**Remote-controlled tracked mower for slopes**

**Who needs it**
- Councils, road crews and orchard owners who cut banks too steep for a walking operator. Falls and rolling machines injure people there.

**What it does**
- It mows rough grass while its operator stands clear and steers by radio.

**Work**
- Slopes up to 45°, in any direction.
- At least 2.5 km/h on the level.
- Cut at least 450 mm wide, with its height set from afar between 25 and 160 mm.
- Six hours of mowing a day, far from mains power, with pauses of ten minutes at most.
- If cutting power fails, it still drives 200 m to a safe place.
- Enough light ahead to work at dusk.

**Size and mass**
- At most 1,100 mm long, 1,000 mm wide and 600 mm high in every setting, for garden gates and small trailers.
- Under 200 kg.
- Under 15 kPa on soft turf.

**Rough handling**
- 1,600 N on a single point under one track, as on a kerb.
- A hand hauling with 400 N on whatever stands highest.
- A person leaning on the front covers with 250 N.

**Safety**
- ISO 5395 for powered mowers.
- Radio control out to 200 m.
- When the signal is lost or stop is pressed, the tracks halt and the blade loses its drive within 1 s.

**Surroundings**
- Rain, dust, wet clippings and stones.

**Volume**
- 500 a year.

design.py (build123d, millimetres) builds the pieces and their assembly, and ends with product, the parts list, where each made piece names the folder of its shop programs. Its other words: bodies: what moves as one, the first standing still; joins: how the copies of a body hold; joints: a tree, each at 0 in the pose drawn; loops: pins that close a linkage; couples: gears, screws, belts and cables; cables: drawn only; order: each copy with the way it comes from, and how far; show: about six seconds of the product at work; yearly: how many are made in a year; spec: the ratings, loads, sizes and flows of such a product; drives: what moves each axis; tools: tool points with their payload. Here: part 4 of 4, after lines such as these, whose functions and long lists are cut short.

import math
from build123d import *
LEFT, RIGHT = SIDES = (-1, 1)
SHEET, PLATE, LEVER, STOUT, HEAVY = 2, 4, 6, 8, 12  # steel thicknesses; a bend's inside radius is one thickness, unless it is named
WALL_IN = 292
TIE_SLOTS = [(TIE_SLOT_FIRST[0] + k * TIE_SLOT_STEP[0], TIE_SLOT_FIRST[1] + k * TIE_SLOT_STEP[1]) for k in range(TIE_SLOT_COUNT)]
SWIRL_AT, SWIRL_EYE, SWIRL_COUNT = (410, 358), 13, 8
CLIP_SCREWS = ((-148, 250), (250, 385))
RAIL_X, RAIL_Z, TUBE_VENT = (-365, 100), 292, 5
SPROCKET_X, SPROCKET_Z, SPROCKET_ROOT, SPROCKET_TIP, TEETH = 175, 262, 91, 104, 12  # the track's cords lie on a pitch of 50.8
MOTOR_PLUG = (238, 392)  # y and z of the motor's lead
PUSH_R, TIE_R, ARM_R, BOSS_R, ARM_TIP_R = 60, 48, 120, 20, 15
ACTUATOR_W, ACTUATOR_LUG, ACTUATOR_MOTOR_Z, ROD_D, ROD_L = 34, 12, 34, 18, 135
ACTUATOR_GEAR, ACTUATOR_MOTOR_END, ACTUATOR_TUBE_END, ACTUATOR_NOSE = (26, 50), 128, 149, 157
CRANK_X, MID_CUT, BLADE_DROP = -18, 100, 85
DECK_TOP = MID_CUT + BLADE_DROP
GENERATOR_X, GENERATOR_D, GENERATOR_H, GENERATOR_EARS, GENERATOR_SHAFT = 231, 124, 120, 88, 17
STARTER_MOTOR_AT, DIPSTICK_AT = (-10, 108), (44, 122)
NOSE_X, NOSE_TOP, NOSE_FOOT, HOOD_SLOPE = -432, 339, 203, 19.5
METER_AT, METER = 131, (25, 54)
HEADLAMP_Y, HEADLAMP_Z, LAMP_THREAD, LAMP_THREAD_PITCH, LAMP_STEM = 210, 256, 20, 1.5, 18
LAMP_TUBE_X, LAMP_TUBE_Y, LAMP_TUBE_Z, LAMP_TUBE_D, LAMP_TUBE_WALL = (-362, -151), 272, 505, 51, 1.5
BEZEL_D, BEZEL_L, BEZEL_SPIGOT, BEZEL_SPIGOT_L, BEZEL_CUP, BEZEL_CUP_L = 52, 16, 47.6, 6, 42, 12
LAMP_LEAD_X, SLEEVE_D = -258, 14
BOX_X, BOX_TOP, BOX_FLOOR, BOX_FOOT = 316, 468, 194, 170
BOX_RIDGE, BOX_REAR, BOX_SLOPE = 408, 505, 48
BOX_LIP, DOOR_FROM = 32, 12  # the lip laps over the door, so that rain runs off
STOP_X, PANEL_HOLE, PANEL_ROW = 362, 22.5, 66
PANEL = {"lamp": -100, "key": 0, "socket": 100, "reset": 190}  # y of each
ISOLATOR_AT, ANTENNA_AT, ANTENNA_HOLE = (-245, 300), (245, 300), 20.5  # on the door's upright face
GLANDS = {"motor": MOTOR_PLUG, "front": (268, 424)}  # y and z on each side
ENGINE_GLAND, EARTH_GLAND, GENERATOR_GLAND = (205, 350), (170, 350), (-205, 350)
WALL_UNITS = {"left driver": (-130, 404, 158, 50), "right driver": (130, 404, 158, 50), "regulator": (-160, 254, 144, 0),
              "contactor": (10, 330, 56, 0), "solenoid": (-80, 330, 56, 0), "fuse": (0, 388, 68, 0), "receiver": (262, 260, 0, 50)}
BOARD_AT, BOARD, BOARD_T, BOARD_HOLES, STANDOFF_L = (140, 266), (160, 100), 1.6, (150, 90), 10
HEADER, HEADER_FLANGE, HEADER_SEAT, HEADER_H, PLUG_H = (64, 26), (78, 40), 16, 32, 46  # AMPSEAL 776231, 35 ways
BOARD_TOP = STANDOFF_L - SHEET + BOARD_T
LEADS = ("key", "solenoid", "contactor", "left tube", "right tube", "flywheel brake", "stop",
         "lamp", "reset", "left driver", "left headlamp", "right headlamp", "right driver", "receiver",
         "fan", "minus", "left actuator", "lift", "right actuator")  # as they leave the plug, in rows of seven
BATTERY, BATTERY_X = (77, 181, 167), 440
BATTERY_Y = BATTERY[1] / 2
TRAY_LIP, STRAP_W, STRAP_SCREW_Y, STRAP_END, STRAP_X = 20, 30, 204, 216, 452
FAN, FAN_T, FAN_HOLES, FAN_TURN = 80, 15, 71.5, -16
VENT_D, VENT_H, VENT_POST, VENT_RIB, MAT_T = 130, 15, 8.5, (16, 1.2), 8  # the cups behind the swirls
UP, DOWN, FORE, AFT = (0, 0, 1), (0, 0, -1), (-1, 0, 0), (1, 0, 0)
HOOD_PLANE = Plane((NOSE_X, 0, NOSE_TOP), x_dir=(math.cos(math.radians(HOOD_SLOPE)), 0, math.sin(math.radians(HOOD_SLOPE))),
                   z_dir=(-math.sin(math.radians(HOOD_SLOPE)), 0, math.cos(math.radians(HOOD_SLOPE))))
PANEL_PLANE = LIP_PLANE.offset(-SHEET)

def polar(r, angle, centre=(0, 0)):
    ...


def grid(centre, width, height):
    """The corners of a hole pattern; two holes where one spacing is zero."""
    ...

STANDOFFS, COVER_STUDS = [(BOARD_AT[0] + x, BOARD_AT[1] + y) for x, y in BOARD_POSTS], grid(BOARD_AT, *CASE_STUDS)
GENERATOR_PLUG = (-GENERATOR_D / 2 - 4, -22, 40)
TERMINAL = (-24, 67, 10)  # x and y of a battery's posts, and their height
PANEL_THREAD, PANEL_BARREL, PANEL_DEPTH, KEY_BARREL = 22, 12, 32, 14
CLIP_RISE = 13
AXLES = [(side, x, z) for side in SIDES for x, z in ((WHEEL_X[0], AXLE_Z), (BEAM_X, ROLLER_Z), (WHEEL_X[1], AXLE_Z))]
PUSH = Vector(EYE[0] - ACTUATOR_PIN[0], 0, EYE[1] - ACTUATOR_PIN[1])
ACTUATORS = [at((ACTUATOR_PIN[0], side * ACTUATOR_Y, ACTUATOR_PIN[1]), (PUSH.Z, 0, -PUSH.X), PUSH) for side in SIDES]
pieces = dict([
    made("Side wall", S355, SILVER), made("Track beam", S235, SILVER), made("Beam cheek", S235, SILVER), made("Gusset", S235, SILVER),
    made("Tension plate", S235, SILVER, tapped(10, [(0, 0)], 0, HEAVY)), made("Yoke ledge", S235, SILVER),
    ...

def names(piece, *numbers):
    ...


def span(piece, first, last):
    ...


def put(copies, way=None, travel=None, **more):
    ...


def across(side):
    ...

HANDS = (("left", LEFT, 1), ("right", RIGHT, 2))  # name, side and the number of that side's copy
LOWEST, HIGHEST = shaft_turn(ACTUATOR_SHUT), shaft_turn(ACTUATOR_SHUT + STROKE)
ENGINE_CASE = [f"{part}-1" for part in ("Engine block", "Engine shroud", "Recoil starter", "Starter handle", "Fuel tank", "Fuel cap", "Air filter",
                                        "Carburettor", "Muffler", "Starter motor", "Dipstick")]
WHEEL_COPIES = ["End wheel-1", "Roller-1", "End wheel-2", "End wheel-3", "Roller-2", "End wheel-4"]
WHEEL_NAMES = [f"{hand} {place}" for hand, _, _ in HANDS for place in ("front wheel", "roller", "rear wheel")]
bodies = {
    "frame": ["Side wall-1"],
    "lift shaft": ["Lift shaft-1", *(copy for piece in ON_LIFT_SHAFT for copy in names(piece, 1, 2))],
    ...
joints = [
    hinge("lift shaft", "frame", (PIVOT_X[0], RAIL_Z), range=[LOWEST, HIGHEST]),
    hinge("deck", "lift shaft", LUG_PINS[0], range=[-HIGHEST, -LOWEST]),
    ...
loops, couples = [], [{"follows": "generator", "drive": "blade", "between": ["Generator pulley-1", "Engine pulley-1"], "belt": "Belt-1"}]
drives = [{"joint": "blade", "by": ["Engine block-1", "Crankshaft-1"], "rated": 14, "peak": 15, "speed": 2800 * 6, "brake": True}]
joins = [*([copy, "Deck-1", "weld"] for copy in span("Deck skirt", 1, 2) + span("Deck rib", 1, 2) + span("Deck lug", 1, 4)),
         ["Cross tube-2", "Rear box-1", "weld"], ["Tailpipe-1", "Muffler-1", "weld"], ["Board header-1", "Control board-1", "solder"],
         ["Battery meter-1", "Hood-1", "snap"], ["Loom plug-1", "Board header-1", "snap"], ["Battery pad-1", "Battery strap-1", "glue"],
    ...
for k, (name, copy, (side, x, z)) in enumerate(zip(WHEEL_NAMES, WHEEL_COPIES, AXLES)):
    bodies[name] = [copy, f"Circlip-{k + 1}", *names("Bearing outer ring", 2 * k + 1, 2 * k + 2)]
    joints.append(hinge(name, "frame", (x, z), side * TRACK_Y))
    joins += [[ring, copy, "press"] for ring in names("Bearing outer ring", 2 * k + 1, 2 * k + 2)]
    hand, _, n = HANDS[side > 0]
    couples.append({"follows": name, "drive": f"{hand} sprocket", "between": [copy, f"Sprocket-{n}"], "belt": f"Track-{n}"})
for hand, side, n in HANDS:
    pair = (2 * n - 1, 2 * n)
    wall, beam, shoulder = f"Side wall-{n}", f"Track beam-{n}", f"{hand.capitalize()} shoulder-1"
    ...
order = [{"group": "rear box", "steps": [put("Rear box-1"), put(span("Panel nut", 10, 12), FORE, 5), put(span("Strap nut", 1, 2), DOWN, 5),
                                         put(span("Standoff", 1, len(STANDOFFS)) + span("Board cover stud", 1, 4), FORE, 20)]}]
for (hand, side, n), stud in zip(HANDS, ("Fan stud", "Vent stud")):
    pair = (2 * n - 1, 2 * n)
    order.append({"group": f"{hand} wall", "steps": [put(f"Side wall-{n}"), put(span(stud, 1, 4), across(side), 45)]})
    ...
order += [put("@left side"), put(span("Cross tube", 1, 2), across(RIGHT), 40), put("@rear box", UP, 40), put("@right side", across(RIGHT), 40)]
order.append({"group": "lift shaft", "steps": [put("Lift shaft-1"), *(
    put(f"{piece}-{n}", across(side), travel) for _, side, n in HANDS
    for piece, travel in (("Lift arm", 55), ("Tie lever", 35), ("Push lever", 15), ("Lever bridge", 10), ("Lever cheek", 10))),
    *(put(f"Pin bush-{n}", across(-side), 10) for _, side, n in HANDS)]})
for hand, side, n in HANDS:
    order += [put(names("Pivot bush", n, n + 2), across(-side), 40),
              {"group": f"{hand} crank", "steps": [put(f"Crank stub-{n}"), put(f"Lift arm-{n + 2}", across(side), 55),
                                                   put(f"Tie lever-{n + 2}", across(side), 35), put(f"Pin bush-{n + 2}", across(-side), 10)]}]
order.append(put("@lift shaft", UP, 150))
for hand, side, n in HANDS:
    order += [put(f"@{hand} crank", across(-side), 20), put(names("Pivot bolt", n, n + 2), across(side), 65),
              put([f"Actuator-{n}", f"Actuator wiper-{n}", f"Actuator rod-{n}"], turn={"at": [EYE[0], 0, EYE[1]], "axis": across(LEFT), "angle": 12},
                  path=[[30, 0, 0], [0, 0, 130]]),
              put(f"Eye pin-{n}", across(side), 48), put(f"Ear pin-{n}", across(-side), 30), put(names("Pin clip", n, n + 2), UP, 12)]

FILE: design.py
# Gearmotors, sprockets and cable clips, then the wheels, and the tracks that hide their screws
for hand, side, n in HANDS:
    pair, out = (2 * n - 1, 2 * n), across(side)
    order += [put([f"{piece}-{n}" for piece in ("Gearcase", "Motor can", "Motor end", "Motor shaft")], across(-side), 100),
              put(span("Mounting washer", 4 * n - 3, 4 * n), out, 10), put(span("Mounting bolt", 4 * n - 3, 4 * n), out, 25),
              put(f"Sprocket key-{n}", (-side, 0, 0), 10),
              {"group": f"{hand} sprocket", "steps": [put(f"Sprocket hub-{n}"), put(f"Sprocket-{n}", out, 15)]},
              put(f"@{hand} sprocket", out, 45), put(f"End washer-{n}", out, 10), put(f"End screw-{n}", out, 25),
              put(names("Cable clip", *pair), across(-side), 10), put(names("Clip screw", *pair), out, 18), put(names("Clip nut", *pair), across(-side), 11)]

for k, (name, copy, (side, x, _)) in enumerate(zip(WHEEL_NAMES, WHEEL_COPIES, AXLES), 1):
    out, back, (kind, _, n) = across(side), across(-side), copy.partition("-")
    spacers = names("Roller spacer" if kind == "Roller" else "Wheel spacer", 2 * int(n) - 1, 2 * int(n))
    toward_middle = AFT if x < 0 else FORE
    order.append({"group": name, "steps": [
        put(copy), put([f"Bearing inner ring-{2 * k - 1}", f"Bearing outer ring-{2 * k - 1}"], out, 45), put(f"Bearing sleeve-{k}", out, 35),
        put([f"Bearing inner ring-{2 * k}", f"Bearing outer ring-{2 * k}"], out, 25), put(f"Circlip-{k}", out, 10), put(spacers[0], back, 25),
        put(spacers[1], out, 25),
        *([put(f"Yoke-{n}", toward_middle, 100)] if kind != "Roller" else [])]})
    order += [put(f"@{name}", DOWN if kind == "Roller" else -Vector(toward_middle), 140), put(f"Axle washer-{2 * k - 1}", out, 10), put(f"Axle bolt-{k}", out, 125),
              put(f"Axle washer-{2 * k}", back, 22), put(f"Axle nut-{k}", back, 20)]
    if kind != "Roller":
        order += [{"group": f"{name} tensioner", "steps": [put(f"Tension screw-{n}"), put(f"Tension nut-{n}", -Vector(toward_middle), 50)]},
                  put(f"@{name} tensioner", toward_middle, 50)]
order += [put("Track-1", in_place="wound"), put("Track-2", in_place="wound")]

# The electrics in the rear box
first = 1
for copy, (_, _, width, height) in zip(("Motor driver-1", "Motor driver-2", "Regulator-1", "Contactor-1", "Starter solenoid-1", "Fuse holder-1",
                                        "Receiver-1"), WALL_UNITS.values()):
    count = len(grid((0, 0), width, height))
    order += [put(copy, AFT, 60), put(span("Unit screw", first, first + count - 1), FORE, 12)]
    first += count
order += [{"group": "board", "steps": [put("Control board-1"), put("Board header-1", AFT, 10)]},
          put("@board", AFT, 60), put(span("Board screw", 1, len(STANDOFFS)), AFT, 10),
          {"group": "board cover", "steps": [put("Board cover-1"), put(["Cover seal-1", "Header seal-1"], FORE, 35)]},
          put("@board cover", AFT, 60), put(span("Board cover nut", 1, 4), AFT, 12), put("Loom plug-1", AFT, 20),
          put([*span("Gland", 1, 6), "Generator gland-1"], FORE, 12), put([*span("Gland nut", 1, 6), "Generator gland nut-1"], AFT, 10),
          *(put(f"{piece}-{n}", across(-side), 45) for _, side, n in HANDS for piece in ("Filter mat", "Vent shroud")),
          put("Fan-1", across(RIGHT), 25), put(span("Fan nut", 1, 4), across(RIGHT), 10), put(span("Fan nut", 5, 8), across(LEFT), 10),
          put("Stop button-1", UP, 45), put("Switch nut-1", DOWN, 42)]

# The deck is built aside and raised into the frame; the tie rods come last, and are set to length on the hanging deck
order += [{"group": "blade", "steps": [put("Blade carrier-1"), put(span("Blade", 1, 2), DOWN, 30), put(span("Blade bush", 1, 2), DOWN, 15),
                                       put(span("Blade bolt", 1, 2), DOWN, 30), put(span("Blade nut", 1, 2), UP, 15),
                                       put("Blade hub-1", UP, 10), put(span("Carrier screw", 1, 2), DOWN, 25)]},
          {"group": "engine", "steps": [put([*ENGINE_CASE, "Crankshaft-1"]), put("Tailpipe-1", DOWN, 20)]},
          {"group": "deck", "steps": [
              put("Deck-1"), put(span("Cover nut", 1, 4), DOWN, 5), put(span("Cover nut", 5, 10), UP, 5),
              *(put(f"Deck skirt-{n}", across(side), 20) for _, side, n in HANDS), put(span("Deck rib", 1, 2) + span("Deck lug", 1, 4), UP, 20),
              *(put(names("Pin bush", n + 4, n + 6), across(side), 10) for _, side, n in HANDS),
              put("@engine", UP, 70), put(["Generator-1", "Generator shaft-1"], UP, 35),
              put(span("Mounting washer", 9, 13), DOWN, 10), put(span("Mounting bolt", 9, 13), DOWN, 25), put(["Crank key-1", "Generator key-1"], AFT, 10),
              put(["Engine pulley-1", "Generator pulley-1"], DOWN, 60), put("End washer-3", DOWN, 10), put("End screw-3", DOWN, 25),
              put("Belt-1", in_place="wound"), put("Belt guard-1", DOWN, 70), put(span("Cover screw", 5, 10), DOWN, 18),
              put("Generator cover-1", UP, 130), put(span("Cover screw", 1, 4), UP, 18),
              put("Rear flap-1", AFT, 10), put("Rear strip-1", AFT, 10), put(span("Flap screw", 1, 4), AFT, 22), put(span("Flap nut", 1, 4), FORE, 11),
              put("@blade", DOWN, 40), put("Blade washer-1", DOWN, 10), put("Centre screw-1", DOWN, 45)]},
          put("@deck", DOWN, 470)]
for hand, side, n in HANDS:
    front, rear = 2 * n - 1, 2 * n
    order += [put(names("Lug pin", n, n + 2), across(side), 25), put(names("Lug clip", n, n + 2), UP, 18),
              {"group": f"{hand} tie rod", "steps": [put(f"Tie rod-{n}"), put(f"Fork nut-{front}", FORE, 25), put(f"Fork nut-{rear}", AFT, 25),
                                                     put(f"Fork end-{front}", FORE, 20), put(f"Fork end-{rear}", AFT, 20)]},
              put(f"@{hand} tie rod", UP, 40), put(names("Fork pin", front, rear), across(-side), 25), put(names("Pin clip", front + 4, rear + 4), UP, 12)]

# Covers and lamps, then the batteries and the door, which is pushed under its lip and swung in until its pegs stand on the floor
DOOR_SWING = 4.5
DOOR_SWUNG = PANEL_PLANE.rotated((0, -DOOR_SWING, 0))
for hand, side, n in HANDS:
    pair, out, back = (2 * n - 1, 2 * n), across(side), across(-side)
    order += [put([f"Short tie-{n}", f"Long tie-{n}"], in_place="tied"),
              {"group": f"{hand} shoulder", "steps": [put(f"{hand.capitalize()} shoulder-1"), put(names("Panel nut", *pair), back, 5),
                                                      put(f"Panel nut-{4 + n}", DOWN, 5)]},
              put(f"@{hand} shoulder", UP, 110), put(names("Panel screw", *pair), out, 12), put(f"Lead sleeve-{n}", UP, 10)]
order += [{"group": "hood", "steps": [put("Hood-1"), put("Battery meter-1", HOOD_PLANE.z_dir, 22), put(["LED lamp-1", "LED lens-1"], FORE, 22),
                                      put(["LED lamp-2", "LED lens-2"], FORE, 22), put(span("Gland nut", 8, 9), AFT, 20)]},
          put("@hood", FORE, 120), put(span("Panel screw", 5, 6), UP, 12)]
for hand, side, n in HANDS:
    pair, out = (2 * n - 1, 2 * n), across(side)
    order += [put(names("Hood screw", *pair), out, 18), put(names("Hood nut", *pair), across(-side), 11),
              {"group": f"{hand} lamp", "steps": [put(f"Lamp tube-{n}"), put(f"Lamp bezel-{n}", FORE, 10),
                                                  put([f"Lamp foot A-{n}", f"Lamp foot B-{n}"], DOWN, 20),
                                                  put([f"LED lamp-{n + 2}", f"LED lens-{n + 2}"], FORE, 35), put(f"Tube plug-{n}", AFT, 18)]},
              put(f"@{hand} lamp", UP, 50), put(names("Lamp screw", *pair), out, 20), put(names("Lamp nut", *pair), across(-side), 70)]
order += [put("Battery tray-1", AFT, 120), *(put(battery, path=[[0, 0, TRAY_LIP + 2], [120, 0, 0]]) for battery in span("Battery", 1, 2)),
          {"group": "strap", "steps": [put("Battery strap-1"), put("Battery pad-1", DOWN, 175)]},
          put("@strap", UP, 175), put(span("Strap screw", 1, 2), UP, 15),
          {"group": "door", "steps": [put("Door-1"), put(span("Panel nut", 7, 9), -PANEL_PLANE.z_dir, 5), put(span("Door peg", 1, 2), AFT, 25),
                                      put(span("Door seal", 1, 2), -PANEL_PLANE.z_dir, 5),
                                      put(["Fault lamp-1", "Charging socket-1", "Overvoltage switch-1"], PANEL_PLANE.z_dir, 45),
                                      put(["Key switch-1", "Ignition key-1"], PANEL_PLANE.z_dir, 45), put(span("Switch nut", 2, 5), -PANEL_PLANE.z_dir, 42),
                                      put(["Main switch-1", "Antenna-1"], AFT, 45), put(["Switch nut-6", "Gland nut-7"], FORE, 42)]},
          put("@door", turn={"at": list(PANEL_PLANE.from_local_coords((BOX_LIP, 0))), "axis": across(LEFT), "angle": DOOR_SWING},
              path=[list(DOOR_SWUNG.x_dir * (BOX_LIP - DOOR_FROM + 1)), list(DOOR_SWUNG.z_dir * 70)]),
          put(span("Panel screw", 7, 9), PANEL_PLANE.z_dir, 12), put(span("Panel screw", 10, 12), AFT, 12)]


def run(d, *corners):
    """Points along straight runs on the frame, with every corner bent to a radius of 3.4 diameters."""
    corners = [Vector(*c) for c in corners]
    ways = [(b - a).normalized() for a, b in zip(corners, corners[1:])]
    points = [(corners[0], ways[0])]
    for corner, came, leaves in zip(corners[1:], ways, ways[1:]):
        half = math.radians(came.get_angle(leaves)) / 2
        radius = 3.4 * d
        middle = corner + (leaves - came).normalized() * radius * (1 / math.cos(half) - 1)
        points.append((corner - came * radius * math.tan(half), came))
        if half > 0.3:
            points.append((middle, (came + leaves).normalized()))
        points.append((corner + leaves * radius * math.tan(half), leaves))
    return [["frame", list(point), list(way)] for point, way in points + [(corners[-1], ways[-1])]]


def cable(d, colour, corners, *then):
    return {"d": d, "finish": f"{colour} rubber", "through": run(d, *corners) + [[body, list(point), list(way)] for body, point, way in then]}


def out_to(layer, terminal):
    """From a terminal that faces aft, out to one of the layers in which the box's wires run."""
    return [terminal, (layer, *terminal[1:])]


def jumper(d, colour, layer, start, end):
    return cable(d, colour, out_to(layer, start) + out_to(layer, end)[::-1])


def terminal(name, y, z, depth):
    return BOX_X + SHEET + depth, WALL_UNITS[name][0] + y, WALL_UNITS[name][1] + z


def plug(name):
    row, column = divmod(LEADS.index(name), 7)
    return BOX_X + SHEET + BOARD_TOP + PLUG_H, BOARD_AT[0] + 8 * (column - 3), BOARD_AT[1] + 8 * (1 - row)


def switch_lead(name, layer, y=0):
    """From a layer to the back of a device on the door."""
    back = PANEL_PLANE.from_local_coords((PANEL_ROW, PANEL[name] + y, -PANEL_DEPTH))
    return [tuple(back - PANEL_PLANE.z_dir * (back.X - layer) / PANEL_PLANE.z_dir.X), tuple(back)]


def isolator_lead(y):
    """From the middle layer to the back of the main switch, in a loop that lets the door come away."""
    y, z = ISOLATOR_AT[0] + y, ISOLATOR_AT[1]
    return [(MIDDLE, y, BOX_FLOOR + 20), (BATTERY_X - 10, y, BOX_FLOOR + 20), (BATTERY_X - 10, y, z), (BOX_REAR + SHEET - PANEL_DEPTH, y, z)]


def through_gland(place, layer, y=0, z=0, side=RIGHT):
    return [(x, side * (place[0] + y), place[1] + z) for x in (layer, BOX_X - 28)]


def over_motor(side, y=0):
    """A loom's way over the track motor, from where it hangs down to the deck."""
    return ("frame", (250, side * (201 + y), 372), (-1, -0.1 * side, 0.9)), ("frame", (185, side * (192 + y), 398), (-1, -0.1 * side, 0))


def on_deck(x, y, z):
    return CRANK_X + x, y, DECK_TOP + z


def engine_loom(y):
    """Over the right motor, down in a loop that pays out as the deck sinks, and over the rib to the engine's terminals."""
    return (*over_motor(RIGHT, y), ("deck", on_deck(124, 186 + y, 126), (0.3, 0, -1)), ("deck", on_deck(108, 166 + y, 48), (-1, -0.6, 0)),
            ("deck", on_deck(68, 134 + y, 58), (-0.8, -0.5, 0.4)), ("deck", on_deck(STARTER_MOTOR_AT[0] + 36, STARTER_MOTOR_AT[1] + 8 + y, 70), FORE))


def generator_phase(k):
    """One of three cores that run side by side from the regulator, over the left motor, to the generator."""
    x, y, z = GENERATOR_PLUG
    return cable(6, "black", out_to(THICK, terminal("regulator", 12 * k - 40, -37, 28)) + through_gland(GENERATOR_GLAND, THICK, *polar(4, 90 - 120 * k)),
                 *over_motor(LEFT, -6.5 * k), ("deck", on_deck(60, 6.5 * k - 170, 110), (-0.2, 0, -1)),
                 ("deck", on_deck(130, -110, z + 12 + 7 * k), (1, 1, 0)), ("deck", on_deck(GENERATOR_X + x, y, z + 7 * k), (0, 1, 0)))


POST_X, POST_Z = BATTERY_X + TERMINAL[0], BOX_FLOOR + SHEET + BATTERY[2] + TERMINAL[2]
POST_NEAR, POST_FAR = BATTERY_Y - TERMINAL[1], BATTERY_Y + TERMINAL[1]
THIN, MIDDLE, THICK, LOOM = 374, 381, 388, 393  # layers
FUSE_IN, MAIN_FUSE, CHARGE_FUSE, SOCKET_FUSE, BOARD_FUSE_IN = (terminal("fuse", 11 * k, -23, 22) for k in range(-2, 3))
LEFT_FUSE, LIFT_FUSE, SWITCHED_FUSES, BOARD_FUSE_OUT, RIGHT_FUSE = (terminal("fuse", 11 * k, 12, 34) for k in range(-2, 3))
CHARGE, MINUS = terminal("regulator", 20, -37, 28), terminal("regulator", 45, -37, 28)
BUS, SWITCHED = terminal("contactor", -12, 0, 40), terminal("contactor", 12, 0, 40)
STARTER_IN, STARTER_OUT = terminal("solenoid", 12, 0, 40), terminal("solenoid", -12, 0, 40)
WALL_RUN = WALL_IN - 4.5

# Rails: 24 V (22 to 28.9 V) from the two batteries in series, on 10 mm2 through an 80 A fuse and the main switch to the contactor's bus stud.
#   The generator (2 kW; 57 A in each of three cores of 10 mm2) charges through the regulator and its own 80 A fuse on the batteries' side
#   of the main switch: that switch leaves nothing alive, and never takes the batteries off the generator. The negative bus is the regulator's minus stud.
#   From the bus through a 7.5 A fuse and the key switch to the control board, which makes 5 V, 0.5 A for its controller and the receiver.
#   The charging socket hangs on a 10 A fuse at the batteries' stud, so it charges with the main switch off.
# Track motors (26 A, 60 A peak): a driver each, fed by the contactor through a 40 A fuse on 6 mm2; three cores of 4 mm2 go to each motor,
#   and one lead to its Hall sensors and brake.
# Actuators (2.5 A each, limit switches inside): a bridge each on the board, limited to 2.5 A and switched off when it stalls,
#   fed by the contactor through a 7.5 A fuse; 1.5 mm2. Lamps (1 A) and meter: relay K3. Fan: on with the key.
# Starter (60 A): its solenoid, whose coil is on relay K1. Flywheel brake: its magnet's pull coil (10 A) hangs on the starter's terminal,
#   and the hold coil (1 A) on relay K4. When K4 drops, a spring sets the brake, and the brake's lever grounds the ignition.
#   Both return by the engine's own earth cable, so that no current passes the deck's pins.
# Stop button: cuts the coils of all relays; K2 drops the contactor, which cuts tracks and lift and sets the tracks' brakes, and K4 sets the engine's.
#   Key and main switch do the same, for they take the board's supply.
# Receiver, fault lamp and overvoltage switch: inputs and outputs of the board. Loss of signal drops all relays; so do 31 V, until that switch is pressed.
# All leads of the board end in one keyed plug.
# The thin leads to the door are long enough to reach their plugs with the door open, and are drawn straight
cables = [
    cable(6, "red", [(POST_X, side * (POST_NEAR - 6), POST_Z - 5) for side in SIDES]),
    jumper(6, "red", THICK, (POST_X - 7, -POST_FAR, POST_Z - 5), FUSE_IN),
    jumper(6, "black", THICK, (POST_X - 7, POST_FAR, POST_Z - 5), MINUS),
    cable(6, "red", out_to(MIDDLE, MAIN_FUSE) + isolator_lead(-4)),
    cable(6, "red", out_to(MIDDLE, BUS) + isolator_lead(4)),
    jumper(6, "red", THICK, CHARGE, CHARGE_FUSE),
    jumper(6, "red", MIDDLE, BUS, STARTER_IN),
    jumper(6, "red", MIDDLE, SWITCHED, SWITCHED_FUSES),
    jumper(4, "red", THIN, BUS, BOARD_FUSE_IN),
    cable(4, "red", out_to(THIN, BOARD_FUSE_OUT) + switch_lead("key", THIN, -3)),
    cable(4, "red", out_to(LOOM, plug("key")) + switch_lead("key", LOOM, 3)),
    jumper(4, "red", LOOM, LIFT_FUSE, plug("lift")),
    jumper(4, "black", LOOM, MINUS, plug("minus")),
    jumper(3, "blue", LOOM, plug("contactor"), terminal("contactor", 0, -15, 34)),
    jumper(3, "blue", LOOM, plug("solenoid"), terminal("solenoid", 0, -14, 34)),
    jumper(4, "grey", LOOM, plug("receiver"), terminal("receiver", -8, -12, 12)),
    cable(3, "black", out_to(THIN, terminal("receiver", 6, -12, 12)) + [(THIN + 60, *ANTENNA_AT), (BOX_REAR + SHEET - PANEL_BARREL, *ANTENNA_AT)]),
    cable(4, "yellow", out_to(LOOM, plug("stop")) + [(LOOM, 40, 400), (STOP_X, 0, 414), (STOP_X, 0, BOX_TOP - PANEL_DEPTH)]),
    cable(3, "black", out_to(LOOM, plug("fan")) + [(LOOM, -220, SWIRL_AT[1]), (SWIRL_AT[0], -242, SWIRL_AT[1]),
                                                   (SWIRL_AT[0], VENT_H + FAN_T - WALL_IN, SWIRL_AT[1])]),
    *(cable(3, "grey", out_to(LOOM, plug(name)) + switch_lead(name, LOOM)) for name in ("lamp", "reset")),
    cable(4, "red", out_to(THIN, SOCKET_FUSE) + switch_lead("socket", THIN, 3)),
    cable(4, "black", out_to(LOOM, MINUS) + switch_lead("socket", LOOM, -3)),
    # Two looms cross to the deck with slack for its whole lift: the generator's three phases, and the engine's starter, earth and brake leads
    *(generator_phase(k) for k in (-1, 0, 1)),
    cable(6, "black", out_to(THICK, STARTER_OUT) + through_gland(ENGINE_GLAND, THICK, -2), *engine_loom(0)),
    cable(6, "black", out_to(THICK, MINUS) + through_gland(EARTH_GLAND, THICK), *engine_loom(-8)),
    cable(3, "black", out_to(LOOM, plug("flywheel brake")) + through_gland(ENGINE_GLAND, LOOM, 3.6), *engine_loom(6)),
    cable(3, "black", [(NOSE_X + LAMP_STEM, 5 - HEADLAMP_Y, HEADLAMP_Z), (-402, 5 - HEADLAMP_Y, HEADLAMP_Z), (-402, -120, HEADLAMP_Z), (-402, -90, 326),
                       *(tuple(HOOD_PLANE.from_local_coords((METER_AT, 0, n))) for n in (-36, -18))]),
]
for (hand, side, n), fuse in zip(HANDS, (LEFT_FUSE, RIGHT_FUSE)):
    driver = lambda y: terminal(f"{hand} driver", side * y, -25, 28)
    forward = lambda name, y, z: out_to(LOOM, plug(f"{hand} {name}")) + through_gland(GLANDS["front"], LOOM, y, z, side)
    along_wall = lambda drop: [(x, side * (WALL_RUN - 4), z - drop) for x, z in (TIE_SLOTS[-1], (0, TIE_SLOTS[0][1] - 4))]
    low_run, high_run = (z + CLIP_RISE for _, z in CLIP_SCREWS)
    socket = ACTUATORS[n - 1] * Pos(ACTUATOR_GEAR[0], 0, ACTUATOR_MOTOR_Z + 4)
    cables += [
        jumper(5, "red", MIDDLE, fuse, driver(-70)),
        jumper(5, "black", THIN, MINUS, driver(-45)),
        jumper(3, "grey", LOOM, plug(f"{hand} driver"), driver(-15)),
        *(cable(4, "black", out_to(MIDDLE, driver(15 + 12 * k)) + [(x, side * y, z) for x in (MIDDLE, SPROCKET_X + 20)])
          for k, (y, z) in enumerate(grid(MOTOR_PLUG, 4.4, 4.4))),
        cable(5, "black", forward("actuator", 0, -3) + along_wall(16), (f"{hand} actuator", tuple(socket.position), tuple(PUSH.normalized()))),
        cable(4, "black", forward("tube", -2.6, 2.4) + along_wall(8)
              + [(-110, side * LAMP_TUBE_Y, 415), (LAMP_LEAD_X, side * LAMP_TUBE_Y, 415), (LAMP_LEAD_X, side * LAMP_TUBE_Y, LAMP_TUBE_Z),
                 (LAMP_TUBE_X[0] - BEZEL_L + BEZEL_CUP_L + LAMP_STEM, side * LAMP_TUBE_Y, LAMP_TUBE_Z)]),
        cable(4, "black", forward("headlamp", 2.6, 2.4)
              + [(x, side * WALL_RUN, z) for x, z in ((268, high_run), (RAIL_X[1] + 10, high_run), (RAIL_X[1] + 10, low_run), (-378, low_run))]
              + [(-378, side * HEADLAMP_Y, HEADLAMP_Z), (NOSE_X + LAMP_STEM, side * HEADLAMP_Y, HEADLAMP_Z)]),
    ]

product = {
    "name": "Remote-controlled tracked mower",
    "yearly": 500,
    "pieces": pieces,
    "bodies": bodies,
    "joins": joins,
    "joints": joints,
    "loops": loops,
    "couples": couples,
    "drives": drives,
    "tools": [{"on": "Blade carrier-1", "at": [CRANK_X, 0, DECK_TOP - BLADE_DROP], "payload_kg": 0}],
    "cables": cables,
    "order": order,
    "show": [{"move": {"left lift": -38, "blade": 360}, "seconds": 1.5},
             {"move": {"blade": 1440, "left sprocket": 360, "right sprocket": 360}, "seconds": 2, "steady": True},
             {"move": {"blade": 1980, "left sprocket": 540, "right sprocket": 180}, "seconds": 1, "steady": True},
             {"move": {"left lift": 34, "blade": 2160}, "seconds": 1.5}],
    "spec": {
        "grams": 150000,
        "size": [970, 890, 531],
        "volts": 24,
        "work": [{"drive": "left lift", "by": "motor", "out": "lift shaft", "travel": HIGHEST - LOWEST, "newtons": 45 * 9.81 * ARM_R, "rated": 1500}],
        "loads": [{"joint": "left sprocket", "newton_metres": 110}, {"joint": "right sprocket", "newton_metres": 110}, {"joint": "blade", "newton_metres": 15},
                  {"on": "Lamp tube-1", "newtons": 400}, {"on": "Hood-1", "newtons": 250},  # a hand that hauls or leans
                  {"on": "Roller-1", "newtons": 1600, "way": list(UP)}],  # the whole mower on a kerb
    },
}
